Subject: Wrist-driven prosthetic forearm and hand

We fit arms for adults who have lost their fingers and thumb but keep a working wrist and part of the palm. We want a body-powered prosthetic forearm and left hand. Bending the wrist down closes the hand, and lifting it opens the hand again. Many of our wearers can't rely on charging anything.

We expect 50 arms a year, each made to its wearer. The first wearer's wrist is 52 by 38 mm and 145 mm round. His residual palm is 58 mm long and 32 mm thick, and widens to 62 mm. His forearm is about 80 mm across below the elbow. He bends his wrist 60 degrees down and 35 up, and gives at most 3 N m. He must get the arm on by himself.

The hand should pinch with 22 N between thumb and index finger, on thin things as well as thick ones. It should take an apple 60 mm across while the other fingers still close. It carries 1 kg. With the wrist held, four hooked fingers must bear 110 N on a bar. Open fingers get knocked, so each tip must stand a 20 N push backwards.

The arm should weigh under 400 g and be no more than 75 mm wide at the wrist, so that a shirt cuff goes over it. It will meet sweat and rain. Our fitter must be able to set the closing with the arm worn, and to change a single finger with hand tools.

A small additive-manufacturing shop will build the arms. It can't pay for moulds, and one person assembles each arm at a bench with a hand press. Material and bought-in work should stay under 900 euros an arm.

The designer's answer:

**What 3 N m can buy**

The wrist is the only drive. I use 52 degrees down and 30 up, inside the wearer's own range, so that the arm's stops never force his joint. A cord over the back of the wrist on a 24 mm arm gives 3 / 0.024 = 125 N. That pull has to close five digits.

The loads differ in kind. A pinch needs much force in two digits, and a grasp needs modest force in three. One balance for all five, even with its pull doubled, gives 250 / 5 = 50 N a digit. I estimate that a 22 N pinch needs about 180 N in the index cord and 125 N in the thumb's, so that layout loses.

**A palm wider than the wrist joint**

The hinge sits beside the limb, on two pairs of ears. To pass a 62 mm palm flat, with 1 mm of leather on each side, the ears would stand 64 mm apart and the joint would be about 75.4 mm wide, over the limit. I set them 55 mm apart instead, 53 between the leather discs, which makes 66.4 mm outside.

Hand and cuff are therefore open on the palm side, from 54 mm in front of the wrist axis to 100 mm behind it. The palm passes between the ears on edge, with its lower edge outside, and is turned flat in the hand. Two hook-and-loop straps close the opening. The one in the hand takes the palm's push, and the one on the cuff takes the reaction.

**Two cords, each with its own spring**

The pinch cord turns a lever. Its long arm is 21.5 mm, and arms of 8 and 8.5 mm pull index and thumb. The grip cord runs on a 26.5 mm arm and round a sheave on a sliding balance, which doubles its pull. With all 3 N m on it, the cord pulls 3 / 0.0265 = 113 N, which gives 226 / 3 = 75 N a finger. Pulling the balance directly would halve this. The price is travel. The balance has 18 mm, and a finger's cord needs 15 to 16 mm for 90 degrees, on a mean arm of about 10 mm.

With stiff cords, an apple between thumb and index would stop the wrist and leave the other fingers open. Each drive cord therefore has a spring of 10.9 N/mm, fitted at 27 N and reaching 125 N after 9 mm. On a 24 mm arm those 9 mm let the wrist bend another 21 degrees.

**Fingers that can't fold under a load**

A cord to the tip over free joints would let the load decide which joint bends. I pull only the first joint of each digit and bend the outer ones with nine steel couplers. Each crosses from the back of one joint to the palm side of the next.

The 20 N push sizes them. On the open index finger it puts about 1.41 N m on the middle joint, counting the share of the end joint. The coupler's arm there is 3.5 mm, so it carries 400 N. A coupler 1.5 by 3.7 mm with a 1.7 mm knee then sees about 270 MPa, far beyond nylon and easy for hard 301 strip. I estimate up to 500 MPa in the most stressed coupler. In each finger's base segment a tooth also meets the end of a groove in the knuckle when the finger is straight, and shares the push.

The knuckle axes are rolled from -14.5 to 23.5 degrees, so that the fingers converge as they curl.

**Hooking a bar**

110 N is 27.5 N a finger. With the base segment square to the pull, the middle finger's knuckle sees 27.5 x 43 = 1.2 N m, or about 100 N in its cord. Three such fingers ask 150 N of the grip cord and 150 x 26.5 = 4 N m of the wrist, more than the wearer has. So this is a rating of strength with the wrist held. Two rails in the hand frame carry the load past the opening of the palm cover.

**Nylon from powder, and where it isn't enough**

Every arm differs, so moulds are out. Sintered PA12 needs no supports inside curved cord tunnels, where filament printing would leave some that nobody could reach. Aluminium would weigh more than twice as much for the same volume. So 23 kinds of piece are PA12. In return, hollow segments have a slot to let powder out, and every pin hole is reamed. The cuff is built upright, so that it flexes within its layers. Its wall thins from 2 mm at the wrist to 1.2 mm at the elbow, where it springs open.

Finger joints are stainless dowels running in nylon with 0.1 mm of play. The wrist has less room. Its pins bear on only 1.4 mm of length, and I estimate about 100 N on the loaded side in a firm pinch, or 100 / (8 x 1.4) = 9 MPa, many times a day. There I use stainless pins in renewable bronze bushes.

**Bought parts and cord ways**

To stay under 900 euros, I use standard dowels as finger hinges, axles and cord anchors, 43 in all, and have pins turned to order only for the wrist. Screws, straps, silicone grip domes and braided polyethylene cord of 1.5 mm are bought too. Six cords close the hand and five elastics open it. Cords turn on sheaves, dowels, rounded grooves and flared mouths, because a sharp edge would saw through the braid. The tensioners lie in the roof of the cuff, above the limb. With the wrist bent, a 2.5 mm key reaches both screws from the front, and each sets its cord by 5 mm either way. A third screw, in the thumb, trims the thumb against the index.

**Building it and taking it apart**

Bushes, drive cords and tensioners go into the cuff first. The digits are built on the frame, middle finger first and thumb last, so that none blocks another's pins. Lever and balance follow. Then the hand is pinned to the cuff, the remaining cords are tied on the open deck, and the back panels and the palm cover close it. Each dowel seated against a shoulder has a knock-out hole behind it. With the back panels off, a punch reaches the knuckle pins through ways in the frame, so a finger comes off with hand tools, once its neighbours are turned aside or taken off.

**Check against the brief**

- Each to its wearer, without moulds: met, all 23 nylon kinds are sintered. Fifty a year, built by one person: not shown. That is about one arm a week, and the hours at printer and bench must be worked out.
- Cost under 900 euros: not costed. No moulds, flat-cut couplers, standard dowels and one tip shared by index and middle finger serve it, but printed, cut and turned pieces must be priced before release.
- Mass under 400 g: estimated at 300 g, to be weighed.
- Wrist no wider than 75 mm: met, 66.4 mm.
- Wearer's wrist and motion: met, 53 mm between the pads, 52 degrees down and 30 up. Forearm of 80 mm: met, the cuff is about 86 mm deep inside near the elbow, which leaves 80 mm with 3 mm of foam on each side. Palm: its length of 58 mm is met, with 74 mm of room from the wrist axis; that 62 by 32 mm can turn flat in there must still be checked in the model. Getting it on alone is to be tested.
- 22 N pinch: missed on thin things, which get about 15 N by estimate. It should be reached on things about 20 mm thick, or with the screw taken up 4 mm. The pinch cord must therefore be tied 4 mm shorter than in the model that follows, which leaves the screw its 5 mm either way. It asks about 2.9 N m with friction, nearly all that the wearer has, so the pinch on thin things must still be measured with the cord tied so.
- 60 mm apple with the other fingers closing: to be tested. The pads stand about 70 mm apart with the wrist level. With the apple held, the pinch spring lets the wrist bend only to about 25 degrees, so I expect the other fingers to close to about 66 of their 90 degrees. With the shorter pinch cord all this comes 4 / 24 rad, or about 10 degrees of the wrist, sooner: the apple goes in with the wrist raised, and these fingers stop at about 55. Even that is hopeful: the spring's 125 N on 24 mm takes all 3 N m and leaves none to pull the grip cord against three elastics. How the two cords share the torque, here and in the pinch, must be worked out, and the pinch spring made softer if the fingers stop too early.
- 1 kg carried: to be tested. At 105 mm from the wrist it takes 1.0 N m. Palm up, that leaves 2.0 N m for the cords, so a full pinch isn't available at the same time.
- 110 N on a bar, and 20 N on each open tip: to be tested.
- Sweat and rain: to be tested. The metals are stainless steel, bronze, brass and aluminium; leather and foam will age first. The aluminium pins in tensioners and thumb must be anodised, which isn't in the model yet.
- Setting while worn: met.
- Changing a single finger with hand tools: to be tested, since its neighbours may have to come off first.

Two weak spots stay open. There is no latch, so relaxing the wrist lets go. A hot cup then falls, and so may a wearer who holds on to a rail, so he must be warned of both. I have yet to ask the buyer whether a warning is enough or a latch must be added. The couplers' eyes rub steel on steel and need grease whenever the cords are set; if the fitter can't promise that, they need bushes.

design.py (build123d, millimetres) builds the pieces and their assembly, and ends with product, the parts list, where each made piece names the folder of its shop programs. Its other words: bodies: what moves as one, the first standing still; joins: how the copies of a body hold; joints: a tree, each at 0 in the pose drawn; stops: copies that meet at the end of a range; loops: pins that close a linkage; couples: gears, screws, belts and cables; springs: their two ends; cables: drawn only; order: each copy with the way it comes from, and how far; show: about six seconds of the product at work; stands: false if it is held, hung or bolted down; mounted: what a wall, door or bench holds; prop: only held or worked on; bends: pressed aside as the other moves; in_place: wound, tied or threaded where it sits; yearly: how many are made in a year; spec: the ratings, loads, sizes and flows of such a product; drives: what moves each axis; tools: tool points with their payload. Part 1 of 3:

FILE: design.py
"""Body-powered prosthetic forearm and left hand in sintered nylon.

The wearer's residual palm goes through the slit cuff, passes the wrist joint on edge in an opening on the palm side, and is
strapped into the hollow hand. Bending the wrist down draws two cords over a hood on its back, each against a spring of its own.
One turns a lever that shuts thumb and index; the other pulls a balance that shuts the other three fingers. Steel couplers in
each digit bend its outer joints with its first, and an elastic cord opens it again.
"""
import math
from collections import namedtuple
from functools import cache

from build123d import *
from build123d import SkipClean


# The arm's frame: origin at the wrist, x toward the elbow, y toward the thumb, z out of the back of the hand.
WRIST_HEIGHT, ARM_ROLL = 39.5, 42
ARM = Pos(0, 0, WRIST_HEIGHT) * Rot(ARM_ROLL, 0, 0)
RUN_GAP, SIDE_GAP, END_PLAY = 0.4, 0.3, 0.2  # play round a tongue, on each side of it, and along a pin or screw
GAP, SEAM = 0.3, 0.5  # play under a cover, and between covers
SHELL_EDGE, PANEL_EDGE = 0.4, 0.5  # radii on the rims of segments and cuff, and of panels

# Forearm shell. Rows: x, y from, y to, z from, z to, fullness, and that of the palm side if it differs. Depth on the palm side
FOREARM_ROWS = [
    (-12, -29, 33.5, -31, 22, 2.3, 3.1), (4, -30.3, 33.7, -31.5, 23.5, 2.3, 3), (20, -27.8, 34.3, -32.5, 25, 2.3, 2.6),
    (35, -26.8, 36, -34, 27, 2.3, 2.4), (50, -26.5, 38.5, -36, 29, 2.25),
    (80, -27, 46, -40.5, 33, 2.2), (110, -27.5, 54.5, -45.5, 34.5, 2.1), (140, -26.5, 62.5, -50.5, 34.5, 2),
    (170, -24, 68.5, -55, 33, 2), (200, -20.5, 73, -58, 31, 2), (230, -15.5, 74, -61, 27.5, 2), (260, -9, 73, -62, 23, 2)]
FOREARM_WALL, WALL_TAPER = 2, 0.0036  # at the wrist; it thins toward the elbow, where the cuff springs open
ELBOW_RIM = [(234, -25), (225, 0), (219.5, 17), (216.5, 42), (219, 63), (222, 85)]
SLIT_Y, SLIT_FROM, SLIT_TO, SLIT_W, SLIT_CORNER = 5.4, 68, 218, 10, 3.5
HAIRLINE_W, HAIRLINE_DEPTH, BRIDGE_TO = 0.8, 0.9, 25  # over the bridge that joins the ears the slit is only a groove
HOLE_PITCH, HOLE_ROWS, HOLE_TWIST = 5.7, 57, -0.07  # along a row; rows round the arm; degrees a mm
HOLE_FROM, HOLE_TO = 16.6, 192
HOLE_FIELDS = [(104, 58), (94, -92)]  # where the openings are largest: x, and degrees from the back toward the thumb
FIELD_LENGTH, FIELD_ANGLE = 50, 38
DIMPLE_DS, DIMPLE_DEPTHS, DIMPLE_FADE = (1.7, 3.4), (0.17, 0.85), 0.025  # least and most; where the field ends
VENT_D, VENT_FROM, VENT_BESIDE_SLIT = 1.2, 3, 5.5  # dimples from that diameter up, and those next to the slit, go through

# Each arm is made to its wearer. This one takes a wrist of 52 x 38 (145 round) and a residual palm 58 long and 32 thick that widens to 62.
FRAME_WALL, COLLAR_WALL, COLLAR_L, LIMB_FROM = 2, 4, 10, -74
THUMB_WALL, THUMB_WALL_AT, THUMB_WALL_SPREAD = 3.4, (-46, 42, 0), 20  # thicker where it carries the thumb
WRIST_OVAL, OVAL_FROM = (-25.8, 28.8, -30, 16, 2.1), -24  # the room between the ears
# Hand and cuff are open on the palm side. The palm is wider than the wrist joint: it is turned on edge as it comes out of the cuff,
# passes between the ears with its lower edge outside, and is turned flat again in the hand
OPENING = [(-54, -27), (-32, -26.5), (-12, -23), (12, -22.5), (20, -15.8), (60, -13), (100, -8), (100, 32),
           (68, 31), (60, 26), (16, 23.8), (-54, 27)]
OPENING_Z, OPENING_R, RIM_PLAIN = -17, 11, (62, -17)  # in front of that x and under that z the cuff has no dimples

WRIST_UP, WRIST_DOWN, WRIST_Y, WRIST_Z = 30, 52, 1.5, -7
COLLAR_X, NOSE_R, EAR_R = 10, 9.6, 14
EAR_INSIDE, EAR_FACE, EAR_FACE_R, EAR_FOOT = 27.5, 33.2, 8.6, (17, 29)  # y of the joint's two faces; radius and y of the foot of the cuff's boss
BARREL = [(0, 27.5), (14, 25.6), (22, 21.3), (26.8, 16), (30.1, 10)]  # half profile of the hand's hood and ears: y, radius
BARREL_HALF, BARREL_HUB = BARREL[-1][0], 9.3
STOP_PAD, STOP_PAD_L = [(31, -4), (23, -20)], 12  # y, z of the sloping inside of the cuff behind the flats that end the bending
# A stainless pin, knurled into the hand's ear, turns in a flanged bronze bush in the cuff's. A leather disc covers its head.
WRIST_PIN_D, WRIST_PLAY, WRIST_PRESS, WRIST_COLLAR_D, WRIST_HEAD_D, WRIST_HEAD_T = 8, 0.06, 0.08, 11, 14, 0.8
SPANNER_D, SPANNER_DEPTH, SPANNER_SPAN = 1.6, 1.5, 7.5  # two holes, by which a pin spanner holds the pin against its screw
BUSH_D, BUSH_FLANGE_D, BUSH_FLANGE_T = 12, 14, 0.7
BINDING_D, BINDING_PITCH, BINDING_L, BINDING_HEAD_D, BINDING_HEAD_T, BINDING_KEY = 4, 0.7, 4, 10, 1, 2  # binding screw M4 x 4
EAR_PAD_D = 18
HOOD_GROOVE_W, HOOD_NOSE_R, HOOD_NOSE_ANGLE = 2.4, 5, 10
GUARD_R, GUARD_T, GUARD_ARC, GUARD_Z, GUARD_L = 32, 1, 70, 13, 46  # a leather tongue between the cords and the skin

# Two straps of hook-and-loop tape are each sewn round one bar, run round the limb and a second bar, and close across the opening.
# A strap: its place and width, the y and z of its bars and their diameter, and the arcs (y, z, radius) in which it lies on the limb
Strap = namedtuple("Strap", "place width bar bar_d arcs")
WRIST_STRAP = Strap(Pos(30, 4.3, 0) * Rot(0, 7, 3.5), 25, (21, -25.6), 5.6, [(6.6, -8, 19.2)])
PALM_STRAP = Strap(Pos(-52, 1.5, 0), 20, (23, 3.8), 4.2, [(19.5, -10, 9), (15, -25.5, 4)])
STRAP_T, STRAP_SLOT, STRAP_PLAY, STRAP_LUG = 1.2, 3.8, 0.75, 3

# Tensioner in the roof of the cuff, above the limb. With the wrist bent, a 2.5 mm key reaches both screws from the front
# Each drive cord: y and z of its screw, its radius over the hood, and where it comes out over the deck.
Drive = namedtuple("Drive", "y z arm exit")
DRIVES = GRIP, PINCH = Drive(-4, -0.3, 26.5, (-28, 6, 16.4)), Drive(12.8, -1, 24, (-28, 19, 14.8))
TENSIONER = Pos(14.5, 0, 18.3) * Rot(0, -3, 0)
BRIDGE_L, BRIDGE_FOOT, BRIDGE_WALL, HOUSING_WALL, HOUSING_END, HOUSING_RAMP = 9, -7.5, 2, 1.1, 2.5, 13
CAP_X, CAP_T, CAP_YS, CAP_ZS, CAP_R, CAP_KEY_D = 2.6, 3, (-5.2, 7.4), (-4.7, 3.4), 1.5, 3.3
CORD_BESIDE, CORD_LANE, KNOT_D = 5.4, 2.2, 4.4  # a cord from its screw; its lane; the room for a knot
# A cord runs straight through its pin, beside the screw, and ends in a stopper knot behind it, in the open end of the slot.
TENSION_W, TENSION_T, TENSION_L, TENSION_PLAY, TENSION_THREAD = 10, 5, 14, 0.25, 8
TENSION_EYE_D, TENSION_EYE_MOUTH = 2, 2.8
TENSION_STROKE, TENSION_TRIM = 9, 5  # the spring's stroke, which ends on its guide; what the screw takes up or lets out, whatever the stroke
TENSION_GAP = TENSION_STROKE + TENSION_TRIM + 0.5
M3_D, M3_CLEAR, M3_L, M3_HEAD_D, M3_HEAD_H, M3_KEY, M3_WELL = 3, 3.4, 30, 5.5, 3, 2.5, 6  # ISO 4762 M3 x 30
WASHER_D, WASHER_BORE, WASHER_T = 7, 3.2, 0.5  # ISO 7089 M3
SPRING_WIRE, SPRING_D, SPRING_COILS, SPRING_FREE, SPRING_L = 1.6, 8.5, 16, 45.5, 43  # 10.9 N a mm, from 27 N to 125 N
GUIDE_D, GUIDE_FLANGE_T = 5, 1.5

# Skin of the hand. Its widest line lies in the parting plane between back panels and palm. Depth on the palm side
HAND_ROWS = [
    (-130, -35, 58, -2, 24, 2.15), (-120, -36, 59.5, -2.5, 27.5, 2.15), (-110, -36.5, 60, -4, 30, 2.15, 2.3),
    (-100, -37, 58.5, -6, 31, 2.1, 2.5), (-90, -38, 55, -9.5, 30.5, 2.05, 2.6), (-80, -39, 50.5, -15, 28.5, 2, 2.6),
    (-70, -39.5, 46.5, -22.5, 26, 2, 2.6), (-60, -38.5, 43.5, -29, 23.5, 2, 2.6), (-50, -35, 41.5, -31.5, 22, 2.05, 2.6),
    (-40, -32.5, 41.2, -32.5, 21, 2.1, 2.6), (-30, -31.5, 35.5, -33, 21, 2.2, 2.7), (-20, -30.5, 31.3, -32.5, 21.5, 2.25, 3),
    (-10, -29.5, 32, -31.5, 22, 2.3, 3.3), (0, -29.5, 32.5, -31, 22.5, 2.3, 3.3)]
PARTING_RISE, PARTING_TILT = 0.05, 0.08
BACK_RIDGES = [  # from, to, height, width: tendons, knuckles and the hollows between them
    ((-30, 8), (-92, 11), 0.8, 7), ((-104, 35), (-130, 38), -1.5, 7), ((-36, -6), (-74, -6), -1.8, 9),
    ((-98, 0), (-114, -1), 2.4, 6), ((-92, -10), (-112, -14), -0.8, 5), ((-90, -20), (-108, -29), 0.8, 6)]
PALM_RIDGES = [  # hollow of the palm, the ball that houses the lever and the thumb's cord, and the dent that the fingertips close into
    ((-104, 6), (-130, 8), -6, 20), ((-80, 36), (-100, 47), 2.7, 11), ((-85, 32), (-89, 32), 8.7, 10.5),
    ((-70, 31), (-72, 31), 2, 6), ((-79, -21), (-75, 8), -7.5, 11)]
COVER_WALL = 1.6

# Edges of the back panels, seen from the back
WRIST_EDGE = [(-17, 34), (-22, 22), (-23.5, 11), (-21.5, 1), (-18.5, -10), (-15, -19), (-12.5, -27), (-12, -34)]
THUMB_SEAM = [(-16, 10.5), (-31, 12.3), (-52, 12.3), (-65, 13.2), (-77, 16), (-85, 20.5), (-90.5, 27), (-93, 35), (-92.5, 43), (-92, 50), (-95, 57), (-100, 63)]
LOBE_SEAM = [(-83, -3), (-78, -11), (-75.5, -19), (-76, -27.5), (-77.5, -35), (-79, -44)]
# The first seam runs on over the collar toward the cuff's slit, and the second round the edge of the hand into the palm, as grooves
COLLAR_SEAM, PALM_SEAM, SEAM_DEPTH = [(-24.5, 11.4), (-18, 7.2), (-9, 5.8)], [(-79.5, -44), (-78, -34), (-75, -20)], 0.5
CENTRE_GAP_EDGE = [(-118.5, 11.5), (-112, 11), (-105, 9.8), (-96, 6.7), (-88, 2)]
LOBE_GAP_EDGE = [(-114.5, 5.8), (-107.5, 6.2), (-99, 4.4), (-89.5, 1.4)]
THUMB_NOTCH = [(-43, 44), (-46.5, 40.5), (-51, 40.8), (-59, 44)]  # a scallop in the hand's edge, beside the thumb's hood
THUMB_ARCH = [(-44, 3), (-46.5, 10), (-52, 10.5), (-60, 3)]  # the same in the panel's edge, seen from the side
CENTRE_FRONT = [(-114, 64), (-116, 53), (-118.5, 43), (-120, 34), (-119.5, 24)]
LOBE_FRONT = [(-113.5, -1), (-112, -9), (-110, -18), (-107.5, -27), (-105, -44)]

# Palm cover and the inside of the hand
PALM_EDGE = [(-61, -50), (-61, 19), (-73, 27), (-73, 70), (-95, 70), (-96, 42), (-103, 24), (-96, -2), (-90, -26), (-90, -50)]
DECK_Z, DECK_T, LIP_DEPTH = 7.4, 2, 3
RAMP = [(-33, DECK_Z), (-22, 13.4), (-10, 15), (0, 16.5)]  # x, z of the deck's underside as it rises over the wrist
LEVER_ROOM = [(-72, -34), (-87, -33), (-93, -2), (-101, 24), (-94, 40), (-93, 50), (-78, 44), (-76, 24), (-72, 20)]
CORD_ROOM = [(-25, -17), (-45, -22), (-62, -27), (-89, -31), (-95, -3), (-98, 12), (-104, 15), (-107, 38), (-101, 44), (-98, 52),
             (-80, 43), (-60, 34), (-40, 30), (-25, 23)]
BAR_POCKETS, BAR_POCKET_Z = [[(-94, 4), (-104, 4), (-109, 17), (-94, 17)], [(-100, 26), (-110, 26), (-109, 39), (-106, 45), (-100, 45)]], 15
LITTLE_BOSS = [(-76, DECK_Z + 1), (-89, -1.5), (-94, -1.5), (-94, DECK_Z + 1)], -26, -14  # holds the way of the little finger's cord
# Two rails carry the knuckle bar past the opening of the palm cover: a side view and its y, and an outline and its z
LITTLE_RAIL = [(-42, DECK_Z + 1), (-42, -8), (-66, -8), (-80, -1.5), (-90, -1.5), (-90, DECK_Z + 1)], -45, -32
INDEX_RAIL = [(-80, 44), (-98, 51), (-98, 62), (-80, 62)], 1, DECK_Z + 1
SCREW_D, SCREW_L, SCREW_HEAD_D, SCREW_HEAD_H = 2.2, 6.5, 4.2, 1.8  # tapping screw 2.2 x 6.5
PILOT_D, PILOT_DEPTH, SCREW_CLEAR, DRIVER_D, SEAT_T = 1.7, 5.3, 2.8, 5, 1.8
BOSS_D, POST_D, POST_Z, SPIGOT, SPIGOT_PLAY = 7.8, 5.2, 11.2, 0.8, 0.3
PANEL_POSTS = {"thumb": [(-34.5, 16), (-88, 44.5)], "centre": [(-34.5, -9), (-72, -25.5), (-98.5, 27)], "lobe": [(-87, -9)]}
LOBE_PEG, PEG_Z, PEG_PLAY = (-99, -13), 16, 0.2
COVER_SCREWS = [(-66, -29, -10), (-84, -29.5, -2), (-66, 13, -12), (-93, 19.5, -1)]  # x, y, z of the joint face

# Lever in the ball of the hand: the pinch cord pulls its long arm, and two short arms pull index and thumb
LEVER_MOUNT, LEVER_POSE, LEVER_SWING = Pos(-80, 32.5, -3.6) * Rot(0, 0, -15), -9, 51
LEVER_ARMS = {"Drive": (21.5, 90), "Index": (8, 88), "Thumb": (8.5, -118)}  # radius and angle of each cord's pin
LEVER_AXLE, LEVER_PIN = (3, 18), (3, 10)  # dowels; the lever is as wide as the second is long
LEVER_EDGE = [(-3, 24.5), (-4.4, 3), (-8, -10.6), (-1.5, -10.6), (8, 6), (2.2, 24.5)]
LEVER_RIMS = (1.2, 0.7)  # radii on the outer and the inner edge of a cheek
LEVER_CORNER, LEVER_SLOT, LEVER_WEB, LEVER_BOSS, LEVER_FOOT = 2.8, 5, (0.6, 14.7, 6.6), (6, 0.4), 4.5  # web: x, z, diameter; boss: diameter, height
# A gusset leads the outer wall of the lever's housing into the side of the frame: its side view and y, from the axle
LEVER_GUSSET = [(0, -LEVER_FOOT), (7, -9), (17, -9), (17, -3), (9, 6), (0, 6)], 6.2, 20

# Balance on the deck. The grip cord runs round its first sheave to an anchor, which doubles the pull. Middle and ring finger share
# a cord round the second, which lies abreast of the first. The little finger hangs on the same line, twice as far out on the
# other side, so that each takes a third however the balance swings
BALANCE_AT, BALANCE_TRAVEL, BALANCE_SWING = (-65, 4.5), (-7, 11), 12
LOOP_SHEAVE, LITTLE_EYE = (0, 11.6), (0, -22.6)
BALANCE_EDGE = [(5.5, -25.4), (0, -25.4), (0, -20.5), (-6.5, -8), (-6.5, 5), (-5, 17.2), (3, 17.2), (10, 16), (6.5, 5), (6.5, -8), (5.5, -19.5)]
BALANCE_CORNER = 1.5
KEEPER_D, KEEPER_GAP, KEEPER_ANGLE = 3.6, 0.5, 20  # a post behind the second sheave keeps a slack cord in its groove
BALANCE_ARM_T, BALANCE_SLOPE = 3.8, (-4.5, -14)  # the little finger's arm is lower; y from and to which the top falls to it
BALANCE_T, BALANCE_LIFT, KEEL_D, KEEL_H = 8, 0.2, 8, 1.6
SHEAVE_D, SHEAVE_ROOT_D, SHEAVE_T, SHEAVE_GROOVE_R = 11, 8.2, 2.8, 1
SHEAVE_PIN, ANCHOR_PIN = (5, 8), (2, 8)  # dowels
BALANCE_PINS = [((0, 0), 1), (LOOP_SHEAVE, -1)]  # the first comes from above and the second from below, each up to a shoulder
ANCHOR_X, ANCHOR_L = -38.6, 7

# Hinges: crown and rim radius of the tongue, its half width, radius of the fork's cheek and of the tongue's hub, the window's width,
# the hinge's pin and the couplers' pins (diameter, length), and how far from the hinge a coupler takes hold of the fork.
# EDGE is the index knuckle, ROOT that of the little finger, and SADDLE the thumb's base joint.
Hinge = namedtuple("Hinge", "crown rim half cheek hub window pin link_pin lug")
KNUCKLE = Hinge(8.4, 6.4, 6.2, 4.8, 4.5, 7.4, (3, 18), (2, 10), 0)
EDGE = Hinge(8.4, 7.2, 5.5, 4.8, 4.5, 7.4, (3, 18), (2, 10), 0)
ROOT = Hinge(7.4, 5.9, 5, 4.8, 4.4, 6.6, (3, 16), (2, 10), 0)
SADDLE = Hinge(7.4, 5.8, 5.5, 8, 4.4, 4, (3, 18), (2, 10), 0)
LARGE = Hinge(7, 5.8, 4.8, 4.5, 3.9, 5.2, (3, 16), (2, 8), 5.3)
MEDIUM = Hinge(5.8, 5, 3.5, 4, 3.3, 4.3, (2, 12), (2, 6), 4.6)
SMALL = Hinge(5.3, 4.5, 3, 3.8, 3.1, 3.9, (2, 12), (2, 6), 4.3)
FLEX = 90
BACK_STOP, PALM_STOP = 102, -45  # the flats of a fork, in degrees from its length toward its back
KNUCKLE_BACK_STOP, KNUCKLE_PALM_STOP, KNUCKLE_FLAT_R, KNUCKLE_BELLY_R, KNUCKLE_BROW = 62, -55, 7.6, 13.4, (-4, 11.5)
# A tooth in each base segment's socket runs in a groove of the knuckle's tongue, and meets its end with the finger straight
TOOTH_ARC, TOOTH_SWEEP, TOOTH_CORNER = (-40, 20), -135, 1  # the tooth's flanks and the groove's start, in degrees as for the flats; radius at its end
LAND_R = 4.2  # of the frame's edge between the fingers
LITTLE_RUN_OUT = 3  # the room for the little finger's fork runs out through the edge of the hand
SLOT_W, SLOT_BACK, LANE_Y, LANE_W = 1.9, 1.8, 1.7, 1.9  # the couplers' slot, and the lane beside it for elastic and closing cord
LUG_R, LUG_SWEEP = 2, (-165, -14)  # round a coupler's pin in a fork; what is cut from the tongue for it
CRANK_WALL = 1.5  # that cut leaves so much round the seat of the next coupler's pin
TIE_AT, TIE_PIN, HITCH_R = (10.2, -6.4), (2, 10), 2.8  # a closing cord is hitched to a dowel in the base segment
THROAT_AT = (-13, -8)  # where it leaves the frame, from the knuckle: its arm grows from 7 to 12 mm
LITTLE_TIE_AT = (TIE_AT[0], -5)  # in the slim little finger the dowel lies deeper, with a full wall on its palm side
TUNNEL_D, FLARE_R, FLARE_ANGLE = 2.8, 10, 22  # in the frame
TUNNEL_WALL = 1.2  # between the pinch cord's tunnel and the room for the limb
ELASTIC_HOLE, ELASTIC_ZS, ELASTIC_EXIT = 2, (5.5, 1), 34  # its way falls through the base segment; the angle at which it leaves the tongue
WINDOW_L, WINDOW_ANGLE, WINDOW_FLOOR = 8, 68, 0.8
SCOOP_FROM, SCOOP_SLOPE = 1.3, 30
FINGER_FULLNESS, FINGER_FLAT = 2.4, 0.2
FINGER_WALL, END_WALL, POWDER_SLOT, HOLLOW_FROM = 1.6, 2.5, 4.4, 28  # segments over that length are hollow
BASE_HOLLOW_X, THUMB_HOLLOW_X = 14, 19

# Stainless dowels, ISO 2338, pressed into both cheeks up to a shoulder, and couplers of hard stainless strip
PRESS = {2: 0.03, 3: 0.08, 5: 0.08}  # off the hole, by the dowel's diameter
KNOCK_OUT = {2: 1.2, 3: 1.8, 5: 3}  # a punch drives the dowel out through this hole in its shoulder; none is plugged
RUN_PLAY, EYE_PLAY, LEAD_IN = 0.1, 0.03, 0.3  # in nylon, and in steel or brass
PIN_SHIFT, PUNCH_L = 0.3, 40  # a pin lies that far toward the side that it comes from; the free way for its punch
# A knuckle's pin is driven out through the knuckle bar, with the panels off and the ring finger turned aside: the way's
# diameter and length, and the degrees by which it leans back and up to pass the next knuckles
PUNCH_WAY_D, PUNCH_WAY_L, PUNCH_LEANS = 2.2, 60, {"Index": (5, 2), "Middle": (-3, 6), "Ring": (0, 0), "Little": (5, -3)}
# The couplers' eyes are filled with PTFE grease as they are pinned, and greased again through their slots
COUPLER_T, COUPLER_KNEE, COUPLER_FILLET = 1.5, 4, 1.5
LITTLE_THROAT = -13  # where the knuckle's pin lies from the crank pin of the little finger's base coupler, bent right down
COUPLER_EYE_RS = {2: 1.9, 3: 2.1}  # by the pin of the joint that it bends

# Fingers: knuckle, its roll and yaw; lengths and angles of the three segments; hinges; widths at the hinges; the knuckle's angle
# with the hand shut; its two cranks; where closing cord and elastic enter the knuckle bar; where that cord is hitched.
# A crank: radius and angle of a coupler's pin in the tongue, how far the coupler's two knees stand off to clear the hinge pins, and its width.
Finger = namedtuple("Finger", "at roll yaw lengths pose hinges widths shut cranks entry knot tie", defaults=[TIE_AT])
Crank = namedtuple("Crank", "r angle knees width", defaults=[2.4])
FINGERS = {
    "Index": Finger((-114.5, 50.5, 10), -14.5, 4, (40, 34, 24), (31, 41, 24), (EDGE, LARGE, MEDIUM), (20.5, 18, 14.8),
                    51, (Crank(4.8, 52, (1.7, 0.5), 3.7), Crank(3.6, 9, (0.3, 0.3))), (-93.5, 44, 1.7), (-93, 48, 15)),
    "Middle": Finger((-120.5, 23.5, 16), -4.5, 4, (43, 30, 24), (38, 42, 42), (KNUCKLE, LARGE, MEDIUM), (20.5, 18.5, 14.8),
                     89, (Crank(4.5, 61, (2, 0.3), 3), Crank(3.8, 50, (1.2, 0.4))), (-99, 20.5, 10.2), (-98, 21, 20)),
    "Ring": Finger((-113, -1.5, 19.5), 5.5, 4.5, (40, 26, 21), (38, 37, 46), (KNUCKLE, LARGE, MEDIUM), (19.5, 17, 14.4),
                   89, (Crank(3.9, 55, (2.3, 0.4), 3), Crank(4.1, 50, (0.6, 0.3))), (-94, 1.8, 12.4), (-91, 0, 22.5)),
    "Little": Finger((-107.5, -27.5, 6), 23.5, 2, (32.5, 22, 18), (31, 58, 61), (ROOT, MEDIUM, SMALL), (18, 14.6, 13.2),
                     84, (Crank(3.8, 69, (2.6, 0.3), 3.8), Crank(3.3, 48, (1.5, 0.3))), (-78, -18.1, 11.3), (-86, -26, 13), LITTLE_TIE_AT),
}

# Thumb. Its depth below the hand and the lie of its pins, which turn it toward the index pad
THUMB_AT, THUMB_YAW, THUMB_DIP, THUMB_ROLL = (-38, 41, -25), -33, 48.5, 112
THUMB_LENGTHS, THUMB_POSE, THUMB_FLEX, THUMB_SHUT, THUMB_CRANK = (49, 34), (21, 14), 60, 42.5, Crank(4, 15, (0.3, 0.3), 3)
THUMB_ROWS = [(-12, -10.5, 11.5, -9, 9.8, 3), (3, -11, 11.5, -9.5, 10, 2.9), (19, -11.5, 11.5, -10, 10.5, 2.5),
              (35, -10.5, 10.5, -9.5, 10, 2.4), (51, -9, 9, -8.8, 9, 2.4)]
THUMB_END_D, THUMB_TIP_D = 18.5, 15  # tip
HOOD_STOP, THUMB_PALM_STOP, NECK_R, NECK_EDGE = 131, -40, 10, 2
STEM_FOOT, STEM_DS, THUMB_HEEL_R, THUMB_KNOT = (-38, 27, -9), (11, 23), 15.5, (-16, -2)
HOOD_FACETS = [  # a point of each, and its normal: two that run to the hood's point, and the flat flank beside the hand
    ((-7, 1.6, 9.6), (-0.2, 0.62, 0.76)), ((-7, -1.6, 9.6), (-0.2, -0.62, 0.76)), ((0, 10.4, 0), (-0.04, 0.95, -0.3))]
FLANK_EDGE, FLANK_STEPS = [(28, -6.8), (-9, -0.4)], [(27, 0.35), (11, 0.7)]  # under that edge the flank is sunk: up to which x, and how deep
THUMB_BEVEL = [(4.5, 6), (7.5, 11)]  # radius and y: the seam round each cheek of the end joint opens as a V
# The thumb's cord leaves its trim pin deep in the cleft of the joint, and runs in a tunnel under the ball of the thumb to the lever.
# Its arm is 11 to 12.5 mm from open to shut
THUMB_TIE, THUMB_THROAT, THUMB_ENTRY = (12.1, 4.7, -3.2), (-0.4, 4.7, -17.4), (-3, 11.2, -31.5)  # the first in the base segment, the others from its hinge
THENAR_AXIS, THENAR_D = ((-4, 2.5, -4), (-3.5, 12, -35)), 15
THENAR_STOP, THENAR_Y, THENAR_HEEL_R = -28, 0.5, 22.5  # the flat that meets it, on that side of the thumb's heel
# A screw in the thumb's base trims its cord by 2.5 mm, or 12 degrees, each way, so that the two pads meet
TRIM_ANGLE, TRIM_WALL, TRIM_GAP, TRIM_L, TRIM_SCREW_L = 125, 1.8, 4.6, 6, 12
TRIM_WIRE, TRIM_SPRING_D, TRIM_COILS, TRIM_FREE = 0.35, 4.6, 2.5, 7.5

# Pads and cords
GRIP_D, GRIP_T = 12, 3  # domes of white silicone, which round off the tips
GRIP_AIMS = {"Index": (48, -42), "Middle": (48, -42), "Ring": (35, 0), "Little": (35, 0), "Thumb": (55, 12)}  # degrees toward the tip, and round it
FOAM_T, PALM_PAD_L, PALM_PAD_W, PALM_PAD_R = 3, 26, 30, 6
BACK_PAD = PALM_STRAP.place * Pos(PALM_STRAP.width / 2 - 3, 0, PALM_STRAP.bar[1] + PALM_STRAP.bar_d / 2) * Rot(180, 0, 0)
HEEL_PAD = PALM_STRAP.place * Pos(PALM_STRAP.width / 2 + 3, 0, PALM_STRAP.arcs[-1][1] - PALM_STRAP.arcs[-1][2])
CUFF_PAD_R, CUFF_PAD_ARC, CUFF_PAD_L = 42, 52, 28
CUFF_PAD_SPOTS = [(118, -160), (147, -156), (176, -151), (205, -146), (196, 140), (196, 55), (196, -72)]  # x and angle: along the ulna, round the rim
CORD_D, ELASTIC_D = 1.5, 1.5
GRASP_CENTRE = (-105, 12, -28)
LEVER_RATIO, BALANCE_RATIO = 0.62, 0.2  # degrees and mm for a degree of the wrist
PINCH_GIVE = 8
WRIST_TORQUE = 3  # N m, the most that a wearer gives

APPLE = Plane((-118.5, 56.4, -61.1), z_dir=(-0.39, 0.91, 0.15)).location
APPLE_PROFILE = [(0, 19), (5.5, 22), (11.5, 26.5), (20, 26), (28, 19), (32.5, 5.5), (30.5, -10), (22.5, -22.5), (11.5, -27.5), (5.5, -25.5), (0, -23.5)]
APPLE_WAY_OUT, STALK_L, STALK_KNOB_L, STALK_DS = (-0.3, 1, 0.3), 25, 4, (1.6, 2.2, 3.3)
WATCH = Pos(-8.5, 5, 24.7) * Rot(-2, -7, 4)
WATCH_W, WATCH_L, WATCH_T, WATCH_CORNER, WATCH_EDGE = 33.3, 38.6, 10.5, 6, 4
CROWN_D, CROWN_L, CROWN_Y = 7, 2.4, 8
BUTTON_L, BUTTON_W, BUTTON_PROUD, BUTTON_Y = 12, 2.4, 0.7, -6
GLASS_Z, GLASS_INSET, GLASS_SEAM = 8.8, 1.5, 0.3
PROPS_AWAY = 90
BAND_ROWS, BAND_T, BAND_HANG = [(-13, -33.1, 36.1, -24.1, 24.1, 2.5), (8, -33.1, 36.1, -26.6, 26.6, 2.4)], 1.2, (14, 21)

SUB, KEEP = Mode.SUBTRACT, Mode.INTERSECT
ON_FLOOR = (Align.CENTER, Align.CENTER, Align.MIN)
FAR = 150


# ---- Sculpted skins

def polar(radius, angle, about=(0, 0)):
    return about[0] + radius * math.cos(math.radians(angle)), about[1] + radius * math.sin(math.radians(angle))


def parting_z(x, y):
    return -PARTING_RISE * x + PARTING_TILT * y


def ring(row, count, mid=None, tilt=0):
    """Points round one row, from the palm side by the thumb side to the back."""
    x, y0, y1, z0, z1, *fullness = row
    mid = (z0 + z1) / 2 if mid is None else mid
    points = []
    for k in range(count):
        c, s = polar(1, 360 * k / count - 90)
        n = fullness[0 if s > 0 else -1]
        r = (abs(c) ** n + abs(s) ** n) ** (-1 / n)
        across = r * c * (y1 - y0) / 2
        points.append(Vector(x, (y0 + y1) / 2 + across, mid + tilt * across + r * s * (z1 - mid if s > 0 else mid - z0)))
    return points


def raised(net, height):
    """The net of rings with each point moved outward by height(point), within its own ring's plane."""
    def moved(i, j):
        line = net[i]
        around = line[(j + 1) % len(line)] - line[j - 1]
        normal = around.cross(net[min(i + 1, len(net) - 1)][j] - net[max(i - 1, 0)][j]).normalized()
        flat = Vector(0, normal.Y, normal.Z)
        return line[j] + flat * (height(line[j]) / flat.length ** 2)
    return [[moved(i, j) for j in range(len(line))] for i, line in enumerate(net)]


def lofted(net, inset=0):
    net = raised(net, lambda p: -inset) if inset else net
    return Solid.make_loft([Wire([Edge.make_spline(line, periodic=True, parameters=list(range(len(line) + 1)))]) for line in net])


def relief(point):
    above = point.Z - parting_z(point.X, point.Y)
    total = 0
    for start, end, height, width in BACK_RIDGES if above > 0 else PALM_RIDGES:
        way, spot = Vector(end) - Vector(start), Vector(point.X, point.Y) - Vector(start)
        off = (spot - way * min(max(spot.dot(way) / way.dot(way), 0), 1)).length
        total += height * math.exp(-(off / width) ** 2)
    return total * math.tanh(abs(above) / 8) ** 2


def hand_net():
    return raised([ring(row, 44, parting_z(row[0], (row[1] + row[2]) / 2), PARTING_TILT) for row in HAND_ROWS], relief)


@cache
def hand_skin(inset=0):
    return lofted(hand_net(), inset)


@cache
def forearm_skin(inset=0):
    return lofted([ring(row, 16) for row in FOREARM_ROWS], inset)


@cache
def cuff_lining():
    return lofted(raised([ring(row, 16) for row in FOREARM_ROWS], lambda point: WALL_TAPER * point.X - FOREARM_WALL))


def finger_skin(*stations):
    """Through (x, width) stations."""
    return lofted([ring((x, -w / 2, w / 2, FINGER_FLAT - w / 2, w / 2 - FINGER_FLAT, FINGER_FULLNESS), 16) for x, w in stations])


def forearm_spot(face, x, angle):
    """The plane that touches a forearm skin at x and angle, its z outward."""
    u, v = (0.5 - angle / 360) % 1, 0.5
    for _ in range(4):
        v += (x - face.position_at(u, v).X) / (FOREARM_ROWS[-1][0] - FOREARM_ROWS[0][0])
    normal = face.normal_at(u, v)
    return Plane(face.position_at(u, v), Vector(1, 0, 0) - normal * normal.X, normal)


def side_face(solid):
    return solid.faces().sort_by(SortBy.AREA)[-1]


# ---- Cutters and stock features

def rod(start, end, d):
    way = Vector(end) - Vector(start)
    return Solid.make_cylinder(d / 2, way.length, Plane(start, z_dir=way))


def upright(points, z0=-FAR, z1=FAR):
    """A prism along z on an outline seen from the back."""
    return Solid.extrude(Face(Wire.make_polygon([(x, y, z0) for x, y in points])), (0, 0, z1 - z0))


def across(points, y0, y1):
    """A prism along y on an outline seen from the side."""
    return Solid.extrude(Face(Wire.make_polygon([(x, y0, z) for x, z in points])), (0, y1 - y0, 0))


def curved_prism(*runs):
    """A prism along z whose outline is a smooth curve through each run of points, the runs joined by lines."""
    with BuildPart() as prism:
        with BuildSketch():
            with BuildLine():
                for run, following in zip(runs, runs[1:] + runs[:1]):
                    if len(run) > 1:
                        Spline(*run)
                    if run[-1] != following[0]:
                        Line(run[-1], following[0])
            make_face()
        extrude(amount=FAR, both=True)
    return prism.part


def beside(points, shift):
    """A run of points moved to its left."""
    out = []
    for k, point in enumerate(points):
        way = (Vector(points[min(k + 1, len(points) - 1)]) - Vector(points[max(k - 1, 0)])).normalized()
        out.append((point[0] - way.Y * shift, point[1] + way.X * shift))
    return out


def past_parting(side, shift=0):
    """All that lies on the back (1) or the palm (-1) side of the parting plane, from shift beyond it."""
    plane = Plane((0, 0, side * shift), z_dir=Vector(PARTING_RISE, -PARTING_TILT, 1) * side)
    return Solid.make_cylinder(2 * FAR, FAR / 2, plane)


def fan(start, end, reach=20):
    """The corners of a sector in a side view, anticlockwise from start to end."""
    return [(0, 0), *(polar(reach, start + (end - start) * k / 6) for k in range(7))]


def about_y(points):
    """A solid of revolution about y through (radius, y) corners."""
    return Solid.revolve(Face(Wire.make_polygon([(r, y, 0) for r, y in points])), 360, Axis.Y)


def tunnel(way, d=TUNNEL_D):
    return Solid.sweep(Face(Wire.make_circle(d / 2, Plane(way @ 0, z_dir=way % 0))), Wire([way]))


def trumpet(throat, heading, d=TUNNEL_D, length=5):
    """The flared mouth of a tunnel, from its throat out into the open: the cord turns on it and meets no edge."""
    r = d / 2 - 0.1
    with BuildPart() as mouth:
        with BuildSketch(Plane.XZ):
            with BuildLine():
                lip = CenterArc((r + FLARE_R, 0), FLARE_R, 180, -FLARE_ANGLE) @ 1
                Polyline(lip, (lip.X, length), (0, length), (0, 0), (r, 0))
            make_face()
        revolve(axis=Axis.Z)
    return Plane(throat, z_dir=heading).location * mouth.part


def both_mouths(way, d=TUNNEL_D):
    """Trumpets that begin just inside the two ends of a tunnel."""
    inside = 0.2 / way.length
    return [trumpet(way @ inside, -(way % inside), d), trumpet(way @ (1 - inside), way % (1 - inside), d)]


# ---- Hinge features. The pin lies along y, x points to the fingertip, z to the back.

def crown(hinge, play=0, side_play=0):
    """The barrel-shaped outside of a tongue; with play, the socket for it."""
    half = hinge.half + side_play
    with BuildPart() as barrel:
        with BuildSketch():
            with BuildLine():
                Spline((hinge.rim + play, -half), (hinge.crown + play, 0), (hinge.rim + play, half))
                Polyline((hinge.rim + play, half), (0, half), (0, -half), (hinge.rim + play, -half))
            make_face()
        revolve(axis=Axis.Y)
    return barrel.part.rotate(Axis.Y, 125)


@cache
def socket(hinge):
    return crown(hinge, RUN_GAP, SIDE_GAP)


def tongue_slot(hinge):
    """The slot for the couplers, which opens into a V-shaped window on the crown."""
    length = WINDOW_L * hinge.crown / LARGE.crown
    with BuildPart() as slot:
        with Locations((-SLOT_BACK, 0, 0)):
            Box(2 * hinge.crown, SLOT_W, 2 * hinge.crown + 1, align=(Align.MIN, Align.CENTER, Align.CENTER))
        with BuildSketch(Plane.XY.rotated((0, 90 - WINDOW_ANGLE, 0)).offset(hinge.hub + WINDOW_FLOOR)):
            Polygon((-length / 2, hinge.window / 2), (-length / 2, -hinge.window / 2), (length / 2, -0.4), (length / 2, 0.4), align=None)
        extrude(amount=hinge.crown - hinge.hub)
    return slot.part


@cache
def tongue(hinge):
    return crown(hinge) - tongue_slot(hinge)


def tongue_relief(hinge, start, end):
    """What a fork sweeps beside and in front of a tongue; its two flats are the stops."""
    with BuildPart() as swept:
        with BuildSketch(Plane.XZ):
            Polygon(*fan(start, end), align=None)
        extrude(amount=20, both=True)
        with BuildSketch(Plane.XZ.offset(hinge.half), Plane.XZ.offset(-hinge.half - 13)):
            Circle(hinge.cheek + RUN_GAP)
        extrude(amount=13)
    return swept.part


def fork_relief(hinge, back_stop, palm_stop, scoop=False):
    """What is cut from the rear of a segment to leave two round cheeks, the socket between them and the stop flats."""
    with BuildPart() as swept:
        with BuildSketch(Plane.XZ):
            Polygon(*fan(back_stop, palm_stop + 360), align=None)
            if scoop:
                corner = polar(hinge.cheek + SCOOP_FROM, back_stop)
                Polygon(corner, polar(15, SCOOP_SLOPE, corner), polar(19, back_stop + 20), align=None)
            Circle(hinge.cheek, mode=SUB)
        extrude(amount=20, both=True)
        add(socket(hinge))
    return swept.part


def lug_pin(hinge):
    return polar(hinge.lug, PALM_STOP)


def crank_pin(crank):
    return polar(crank.r, crank.angle)


def lug(hinge):
    """Across a fork on its palm side; the coupler from the segment before takes hold of it."""
    with BuildPart() as bar:
        with BuildSketch(Plane.XZ):
            SlotCenterPoint(polar(hinge.lug + 1.5, PALM_STOP + 8), lug_pin(hinge), 2 * LUG_R)
            Circle(hinge.crown + 2 * RUN_GAP, mode=KEEP)
            Polygon(*fan(180, PALM_STOP + 360), align=None, mode=SUB)
            with Locations(lug_pin(hinge)):
                Circle(LUG_R)
        extrude(amount=hinge.half + SIDE_GAP, both=True)
    return bar.part


def lug_sweep(hinge, crank=None):
    with BuildPart() as swept:
        with BuildSketch(Plane.XZ):
            Circle(hinge.lug + LUG_R + GAP)
            Circle(hinge.lug - LUG_R - GAP, mode=SUB)
            Polygon(*fan(*LUG_SWEEP), align=None, mode=KEEP)
            if crank:
                with Locations(crank_pin(crank)):
                    Circle(tight(hinge.link_pin) / 2 + CRANK_WALL, mode=SUB)
        extrude(amount=hinge.half + 2 * SIDE_GAP, both=True)
    return swept.part


def coupler_slot(length, crank, front):
    """Open on the palm side. Its roof falls with the coupler, which crosses from the back of one pin to the palm side of the next."""
    roof = crank.r + max(COUPLER_EYE_RS[front.pin[0]], crank.knees[0] + crank.width / 2 - 1) + GAP
    return across([(-9, roof), (COUPLER_KNEE + 2, roof), (length, 2), (length, -15), (-9, -15)], -SLOT_W / 2, SLOT_W / 2)


def through_bore(d, half, at=(0, 0)):
    """Along y, with a lead-in at both ends."""
    mouth = [(d / 2, half - LEAD_IN), (d / 2 + 2 * LEAD_IN, half + LEAD_IN), (0, half + LEAD_IN)]
    return Pos(at[0], 0, at[1]) * about_y([(a, -b) for a, b in mouth[::-1]] + mouth)


def tight(pin):
    return pin[0] - PRESS[pin[0]]


def tongue_bores(hinge, crank=None):
    """The hinge's pin runs in the first; the pin of the next coupler is pressed into the second, and the fork's cheeks shut it in."""
    bores = [through_bore(hinge.pin[0] + RUN_PLAY, hinge.half)]
    return bores + [through_bore(tight(hinge.link_pin), hinge.half, crank_pin(crank))] if crank else bores


def pin_seat(pin, side=-1, at=(0, 0), reach=13):
    """For a dowel that comes in from that side (1: +y): a free way, a lead-in, one bore through the near cheek into the far one,
    and a knock-out hole through its shoulder."""
    r, knock, mouth, floor = tight(pin) / 2, KNOCK_OUT[pin[0]] / 2, PIN_SHIFT + pin[1] / 2, PIN_SHIFT - pin[1] / 2
    corners = [(0, reach), (r + 0.2, reach), (r + 0.2, mouth + 0.2), (r, mouth - 0.1), (r, floor), (knock, floor), (knock, -reach), (0, -reach)]
    return Pos(at[0], 0, at[1]) * about_y([(a, side * b) for a, b in corners]).rotate(Axis.Y, -105)


def fork_seats(hinge, side):
    return [pin_seat(hinge.pin, side), pin_seat(hinge.link_pin, side, lug_pin(hinge))]


# ---- Where the digits lie

def chain(root, lengths, pose):
    places = []
    for length, angle in zip(lengths, pose):
        places.append(root * Rot(0, angle, 0))
        root = places[-1] * Pos(length, 0, 0)
    return places


def spot(place, x, y, z):
    return (place * Pos(x, y, z)).position


def side_spot(place, corner, y=0):
    return spot(place, corner[0], y, corner[1])


KNUCKLES = {name: Pos(f.at) * Rot(f.roll, 0, 0) * Rot(0, 0, 180 + f.yaw) for name, f in FINGERS.items()}
THUMB = Pos(THUMB_AT) * Rot(0, 0, 180 + THUMB_YAW) * Rot(0, THUMB_DIP, 0) * Rot(THUMB_ROLL, 0, 0)
THUMB_ROOT = THUMB * Rot(0, -THUMB_POSE[0], 0)
PIN_SIDE = {"Index": -1, "Middle": -1, "Ring": 1, "Little": 1, "Thumb": -1}  # that a digit's pins come from
LANE_SIDE = {"Index": 1, "Middle": 1, "Ring": -1, "Little": -1, "Thumb": -1}

# A digit's segments: place, the place of the tongue that it turns on, that hinge, its length, and its coupler's crank in that tongue.
Segment = namedtuple("Segment", "place on hinge length crank")


def digit(root, lengths, pose, hinges, cranks):
    places = chain(root, lengths, pose)
    tongues = [root, *(place * Pos(length, 0, 0) for place, length in zip(places, lengths))]
    return [Segment(*row) for row in zip(places, tongues, hinges, lengths, (*cranks, None))]


DIGITS = {name: digit(KNUCKLES[name], f.lengths, f.pose, f.hinges, f.cranks) for name, f in FINGERS.items()}
DIGITS["Thumb"] = digit(THUMB_ROOT, THUMB_LENGTHS, THUMB_POSE, (SADDLE, LARGE), [THUMB_CRANK])


def lane_y(name):
    return LANE_SIDE[name] * LANE_Y


def coupler_ends(name, k):
    inside, driven = DIGITS[name][k:k + 2]
    return side_spot(inside.on, crank_pin(inside.crank)), side_spot(driven.place, lug_pin(driven.hinge))


def coupler_place(name, k):
    """At its crank pin, x toward the other pin and z along the pins."""
    (start, end), place = coupler_ends(name, k), DIGITS[name][k].place
    return Plane(start, end - start, spot(place, 0, -1, 0) - place.position).location


# ---- Digits

def hollow_out(stations):
    """The room inside a long segment, with its powder slot on the palm side."""
    (start, _), (end, _) = stations
    with BuildPart() as room:
        add(finger_skin(*((x, w - 2 * FINGER_WALL) for x, w in stations)))
        with BuildSketch(Plane.XY.offset(-2)):
            with Locations(((start + end) / 2, 0)):
                SlotOverall(end - start - 2 * END_WALL, POWDER_SLOT)
        extrude(amount=-12)
    return room.part


def knot_way(name):
    """Of an elastic, through the rear wall of a base segment to its knot in the hollow."""
    return Edge.make_line((0, lane_y(name), ELASTIC_ZS[0]), ((BASE_HOLLOW_X if name in FINGERS else THUMB_HOLLOW_X) + 1, lane_y(name), ELASTIC_ZS[1]))


def tooth_sector(name, start, hub_play=0, side_play=0):
    """Round the hub of a knuckle, across the slot from the lane, from that angle up to the stop: the tooth, or its groove."""
    hinge, side = FINGERS[name].hinges[0], LANE_SIDE[name]
    inner, outer = SLOT_W / 2 - side_play, hinge.half + SIDE_GAP
    with BuildPart() as sector:
        with BuildSketch(Plane.XZ.offset(side * inner)):
            Circle(hinge.crown + 2 * RUN_GAP)
            Circle(hinge.hub + hub_play, mode=SUB)
            Polygon(*fan(start, TOOTH_ARC[1]), align=None, mode=KEEP)
            fillet(vertices().sort_by_distance((*polar(hinge.hub, TOOTH_ARC[1]), 0))[0], TOOTH_CORNER - hub_play)
        extrude(amount=side * (outer - inner))
    return sector.part


def base_segment(name):
    f, lane = FINGERS[name], lane_y(name)
    length, (rear, front, _), (w0, w1, _) = f.lengths[0], f.hinges, f.widths
    end = Pos(length, 0, 0)
    with BuildPart() as segment:
        add(finger_skin((-6, w0), (length / 2, (w0 + w1) / 2 + 0.2), (length + 2, w1)))
        add(fork_relief(rear, KNUCKLE_BACK_STOP, KNUCKLE_PALM_STOP), mode=SUB)
        add(end * tongue_relief(front, PALM_STOP - FLEX, BACK_STOP), mode=SUB)
        fillet(side_face(segment.part).edges(), SHELL_EDGE)
        add([tooth_sector(name, TOOTH_ARC[0], hub_play=RUN_GAP), end * tongue(front)])
        add(hollow_out([(BASE_HOLLOW_X, w0 - 0.8), (length - front.crown - END_WALL, w1)]), mode=SUB)
        add([coupler_slot(length, f.cranks[0], front), end * lug_sweep(front, f.cranks[1])], mode=SUB)
        with BuildSketch(Plane.XZ.offset(-lane)):
            with Locations((f.tie[0] + HITCH_R, f.tie[1] + HITCH_R)):
                RectangleRounded(12, 12, HITCH_R, align=Align.MAX)
        extrude(amount=LANE_W / 2, both=True, mode=SUB)
        add(tunnel(knot_way(name), ELASTIC_HOLE), mode=SUB)
        add([pin_seat(rear.pin, PIN_SIDE[name]), Pos(0, lane / 2, 0) * pin_seat(TIE_PIN, PIN_SIDE[name], f.tie),
             *(end * bore for bore in tongue_bores(front, f.cranks[1]))], mode=SUB)
    return segment.part


def middle_segment(name):
    f = FINGERS[name]
    length, (_, rear, front), (_, w0, w1) = f.lengths[1], f.hinges, f.widths
    end = Pos(length, 0, 0)
    with BuildPart() as segment:
        add(finger_skin((-6, w0), (4, w0), (length / 2 + 3, (w0 + w1) / 2 - 0.6), (length + 2, w1 - 0.6)))
        add(fork_relief(rear, BACK_STOP, PALM_STOP, scoop=True), mode=SUB)
        add(end * tongue_relief(front, PALM_STOP - FLEX, BACK_STOP), mode=SUB)
        fillet(side_face(segment.part).edges(), SHELL_EDGE)
        add([lug(rear), end * tongue(front)])
        if length > HOLLOW_FROM:
            add(hollow_out([(rear.crown + END_WALL, w0 - 0.2), (length - front.crown - END_WALL, w1)]), mode=SUB)
        add([coupler_slot(length, f.cranks[1], front), end * lug_sweep(front)], mode=SUB)
        add([*fork_seats(rear, PIN_SIDE[name]), *(end * bore for bore in tongue_bores(front))], mode=SUB)
    return segment.part


def grip_place(length, tip_d, aim):
    """The flat on a fingertip that takes the grip pad; z points out of it."""
    depth = math.sqrt(tip_d ** 2 - GRIP_D ** 2) / 2 - 0.2
    return Pos(length - tip_d / 2, 0, 0) * Rot(aim[1], 0, 0) * Rot(0, 180 - aim[0], 0) * Pos(0, 0, depth)

def tip_segment(name, root_d, tip_d, scoop=False):
    hinge, length, r = DIGITS[name][-1].hinge, DIGITS[name][-1].length, tip_d / 2
    with BuildPart() as segment:
        with BuildSketch(Plane.XY):
            with BuildLine():
                Spline((-6, root_d / 2), (length - r, r), tangents=((1, 0), (1, 0)))
                RadiusArc((length - r, r), (length, 0), r)
                Polyline((length, 0), (-6, 0), (-6, root_d / 2))
            make_face()
        revolve(axis=Axis.X)
        add(fork_relief(hinge, BACK_STOP, PALM_STOP, scoop), mode=SUB)
        split(bisect_by=Plane(grip_place(length, tip_d, GRIP_AIMS[name])), keep=Keep.BOTTOM)
        add(lug(hinge))
        if length > HOLLOW_FROM:
            add(hollow_out([(hinge.crown + END_WALL, root_d - 2), (length - r - 1, tip_d - 1)]), mode=SUB)
        with BuildSketch(Plane.XZ):
            with Locations(lug_pin(hinge)):
                Circle(COUPLER_EYE_RS[hinge.pin[0]] + 2 * GAP)
        extrude(amount=SLOT_W / 2, both=True, mode=SUB)
        add(fork_seats(hinge, PIN_SIDE[name]), mode=SUB)
    return segment.part


def fingertip(name):
    return tip_segment(name, FINGERS[name].widths[2], FINGERS[name].widths[2])


def make_index_base():
    return base_segment("Index")


def make_middle_base():
    return base_segment("Middle")


def make_ring_base():
    return base_segment("Ring")


def make_little_base():
    return base_segment("Little")


def make_index_link():
    return middle_segment("Index")


def make_middle_link():
    return middle_segment("Middle")


def make_ring_link():
    return middle_segment("Ring")


def make_little_link():
    return middle_segment("Little")


def make_long_tip():
    """Index and middle finger share it."""
    return fingertip("Middle")


def make_ring_tip():
    return fingertip("Ring")


def make_little_tip():
    return fingertip("Little")


def pin_slot(start, end, play=TENSION_PLAY):
    """For a tension pin: x along its screw, y toward its cord."""
    side = -TENSION_T / 2 - play
    return Solid.make_box(end - start, TENSION_W + 2 * play, TENSION_T + 2 * play, Plane((start, side, side)))


# In the thumb's base, under the head of the trim screw
TRIM = Pos(THUMB_TIE) * Rot(0, TRIM_ANGLE, 0) * Rot(-90, 0, 0) * Pos(-TRIM_WALL - TRIM_GAP - TRIM_L, -CORD_BESIDE, 0)


def trim_bores():
    """The screw's well, and the pin's slot with a cup at its end for the cord's knot."""
    with BuildPart() as bores:
        add([rod((-12, 0, 0), (0, 0, 0), M3_WELL), rod((0, 0, 0), (TRIM_WALL, 0, 0), M3_CLEAR), pin_slot(TRIM_WALL, 26)])
        with Locations(Pos(TRIM_WALL, CORD_BESIDE, 0) * Rot(0, 90, 0)):
            Sphere(KNOT_D / 2)
    return TRIM * bores.part


def flank_recess(front, depth):
    point, normal = HOOD_FACETS[-1]
    with BuildPart() as recess:
        add(across([*FLANK_EDGE, *((x, -15) for x, _ in FLANK_EDGE[::-1])], SADDLE.half + 1, 15))
        split(bisect_by=Plane(point, z_dir=normal).offset(-depth))
        split(bisect_by=Plane.YZ.offset(front), keep=Keep.BOTTOM)
    return recess.part


def make_thumb_base():
    """Forks over the frame's tongue; its flat flanks run back to a pointed hood."""
    length = THUMB_LENGTHS[0]
    end = Pos(length, 0, 0)
    with BuildPart() as segment:
        add(lofted([ring(row, 16, 0) for row in THUMB_ROWS]))
        for point, normal in HOOD_FACETS:
            split(bisect_by=Plane(point, z_dir=normal), keep=Keep.BOTTOM)
        for front, depth in FLANK_STEPS:
            add(flank_recess(front, depth), mode=SUB)
        add(fork_relief(SADDLE, HOOD_STOP, THUMB_PALM_STOP), mode=SUB)
        add(across(fan(HOOD_STOP, THUMB_PALM_STOP + 360), -SADDLE.half - SIDE_GAP, SADDLE.half + SIDE_GAP), mode=SUB)
        with BuildSketch(Plane.XZ.offset(-THENAR_Y)):
            Polygon(*fan(THUMB_PALM_STOP - 10, THENAR_STOP, 30), align=None)
            Circle(SADDLE.cheek, mode=SUB)
        extrude(amount=-13, mode=SUB)
        add(across(fan(THUMB_PALM_STOP - 10, THENAR_STOP), THENAR_Y, SADDLE.half + SIDE_GAP), mode=SUB)
        add(end * tongue_relief(LARGE, PALM_STOP - THUMB_FLEX, BACK_STOP), mode=SUB)
        add([end * about_y([(r, side * y) for r, y in THUMB_BEVEL + [(0, y) for _, y in THUMB_BEVEL[::-1]]]) for side in (1, -1)], mode=SUB)
        add(end * tongue(LARGE))
        add(hollow_out([(THUMB_HOLLOW_X, 20), (length - LARGE.crown - END_WALL, 19)]) - TRIM * Pos(0, 0, 0.2) * pin_slot(-12, 26, FINGER_WALL), mode=SUB)
        add([coupler_slot(length, THUMB_CRANK, LARGE), end * lug_sweep(LARGE), tunnel(knot_way("Thumb"), ELASTIC_HOLE)], mode=SUB)
        add(trim_bores(), mode=SUB)
        add([pin_seat(SADDLE.pin), *(end * bore for bore in tongue_bores(LARGE))], mode=SUB)
    return segment.part


def make_thumb_tip():
    return tip_segment("Thumb", THUMB_END_D, THUMB_TIP_D, scoop=True)


def coupler_length(name, k):
    start, end = coupler_ends(name, k)
    return (end - start).length


def coupler(name, k, throat=None):
    """Lies in segment k of a digit, and bends the joint in front of it with the joint behind it. A deep knee has a round throat for the hinge's pin."""
    length, crank, hinge = coupler_length(name, k), DIGITS[name][k].crank, DIGITS[name][k + 1].hinge
    lift, drop = crank.knees
    line = [(0, 0), (COUPLER_KNEE, lift), (length - COUPLER_KNEE, -drop), (length, 0)]
    with BuildPart() as link:
        with BuildSketch():
            for start, end in zip(line, line[1:]):
                SlotCenterPoint((Vector(start) + Vector(end)) / 2, end, crank.width)
            with Locations(line[0], line[-1]):
                Circle(COUPLER_EYE_RS[hinge.pin[0]])
            if throat:
                with Locations(polar(crank.r, throat)):
                    Circle(DIGITS[name][k].hinge.pin[0] / 2 + END_PLAY, mode=SUB)
            elif lift > 1:
                fillet(vertices().sort_by_distance((COUPLER_KNEE, lift - crank.width / 2, 0))[0], COUPLER_FILLET)
            with Locations(line[0], line[-1]):
                Circle((hinge.link_pin[0] + EYE_PLAY) / 2, mode=SUB)
        extrude(amount=COUPLER_T / 2, both=True)
    return link.part


def make_index_base_coupler():
    return coupler("Index", 0)


def make_index_link_coupler():
    return coupler("Index", 1)


def make_middle_base_coupler():
    return coupler("Middle", 0)


def make_middle_link_coupler():
    return coupler("Middle", 1)


def make_ring_base_coupler():
    return coupler("Ring", 0)


def make_ring_link_coupler():
    return coupler("Ring", 1)


def make_little_base_coupler():
    return coupler("Little", 0, LITTLE_THROAT)


def make_little_link_coupler():
    return coupler("Little", 1)


def make_thumb_base_coupler():
    return coupler("Thumb", 0)


def dowel(d, length):
    with BuildPart() as pin:
        Cylinder(d / 2, length, align=ON_FLOOR)
        chamfer(pin.edges().filter_by(GeomType.CIRCLE), d / 10)
    return pin.part


def make_dowel_2x6():
    return dowel(2, 6)


def make_dowel_2x8():
    return dowel(2, 8)


def make_dowel_2x10():
    return dowel(2, 10)


def make_dowel_2x12():
    return dowel(2, 12)


def make_dowel_3x10():
    return dowel(3, 10)


def make_dowel_3x16():
    return dowel(3, 16)


def make_dowel_3x18():
    return dowel(3, 18)


def make_dowel_5x8():
    return dowel(5, 8)


def dowel_place(joint, pin, side=-1, at=(0, 0), shift=PIN_SHIFT):
    """At the dowel's far end, z toward the side that it comes from."""
    return joint * Pos(at[0], side * (shift - pin[1] / 2), at[1]) * Rot(-90 * side, 0, 0)


# ---- Wrist

WRIST = Pos(0, WRIST_Y, WRIST_Z)
EARS = [WRIST * Rot(-90 * side, 0, 0) for side in (1, -1)]  # z outward along the axis
WRIST_HEAD_Z = EAR_INSIDE + WRIST_HEAD_T
WRIST_PIN_END = EAR_FACE - BINDING_HEAD_T
BUSH_L = EAR_FACE - BARREL_HALF - RUN_GAP


def barrel(play=0):
    """The outside of the hand's hood and ears."""
    half = BARREL_HALF + play
    arc = [(r + play, y * half / BARREL_HALF) for y, r in BARREL]
    with BuildPart() as drum:
        with BuildSketch():
            with BuildLine():
                Spline(*[(r, -y) for r, y in arc[:0:-1]], *arc)
                Polyline(arc[-1], (0, half), (0, -half), (arc[-1][0], -half))
            make_face()
        revolve(axis=Axis.Y)
    return drum.part.rotate(Axis.Y, 60)


def hood(play=0, turns=(0,)):
    """Hood and ears; with play and the wrist's turns, the room that they need in the cuff."""
    hub = BARREL_HUB + play
    with BuildPart() as part:
        with BuildSketch(Plane.XZ):
            Circle(hub)
            for turn in turns:
                Polygon((play, -hub), (play, 35), (-COLLAR_X - 2, 35), (-COLLAR_X - 2, -hub), rotation=turn, align=None)
        extrude(amount=40, both=True)
        add(barrel(play), mode=KEEP)
    return WRIST * part.part


def palm_opening():
    with BuildPart() as window:
        with BuildSketch(Plane.XY.offset(OPENING_Z)):
            Polygon(*OPENING, align=None)
            fillet(vertices(), OPENING_R)
        extrude(amount=-35)
    return window.part


def ear_seats(profile):
    """A solid of revolution through (radius, y) corners at each ear."""
    return [WRIST * about_y([(a, side * b) for a, b in profile]) for side in (1, -1)]


def wrist_pin_profile():
    """(radius, z) from the end of the journal, over the knurled collar that is pressed into the hand's ear, to the back of the head."""
    journal, collar, head = (WRIST_PIN_D - WRIST_PLAY) / 2, (WRIST_COLLAR_D + WRIST_PRESS) / 2, WRIST_HEAD_D / 2
    thrust = EAR_FACE - BUSH_L - END_PLAY
    return [(journal - LEAD_IN, WRIST_PIN_END), (journal, WRIST_PIN_END - LEAD_IN), (journal, thrust), (collar - LEAD_IN, thrust), (collar, thrust - LEAD_IN),
            (collar, WRIST_HEAD_Z), (head, WRIST_HEAD_Z), (head, EAR_INSIDE + LEAD_IN), (head - LEAD_IN, EAR_INSIDE)]


def make_wrist_pin():
    """Goes in from the inside. Its head and that of its screw keep the two ears together."""
    profile = [(r, z - WRIST_HEAD_Z) for r, z in wrist_pin_profile()]
    with BuildPart() as pin:
        with BuildSketch(Plane.XZ):
            Polygon((BINDING_D / 2, profile[0][1]), *profile, (BINDING_D / 2, profile[-1][1]), align=None)
        revolve(axis=Axis.Z)
        with Locations(Plane.XY.offset(-WRIST_HEAD_T)), GridLocations(SPANNER_SPAN, 0, 2, 1):
            Cylinder(SPANNER_D / 2, SPANNER_DEPTH, align=ON_FLOOR, mode=SUB)
    return pin.part


def make_wrist_bush():
    """Pressed into the cuff's ear from outside, up to its flange; the screw's head lies in it."""
    seat, flange = (BUSH_D + WRIST_PRESS) / 2, BUSH_FLANGE_D / 2
    with BuildPart() as bush:
        with BuildSketch(Plane.XZ):
            Polygon((0, 0), (0, -BUSH_L), (seat - LEAD_IN, -BUSH_L), (seat, LEAD_IN - BUSH_L), (seat, -BUSH_FLANGE_T), (flange, -BUSH_FLANGE_T), (flange, 0), align=None)
        revolve(axis=Axis.Z)
        CounterBoreHole(WRIST_PIN_D / 2, (BINDING_HEAD_D + GAP) / 2, BINDING_HEAD_T + RUN_PLAY)
    return bush.part
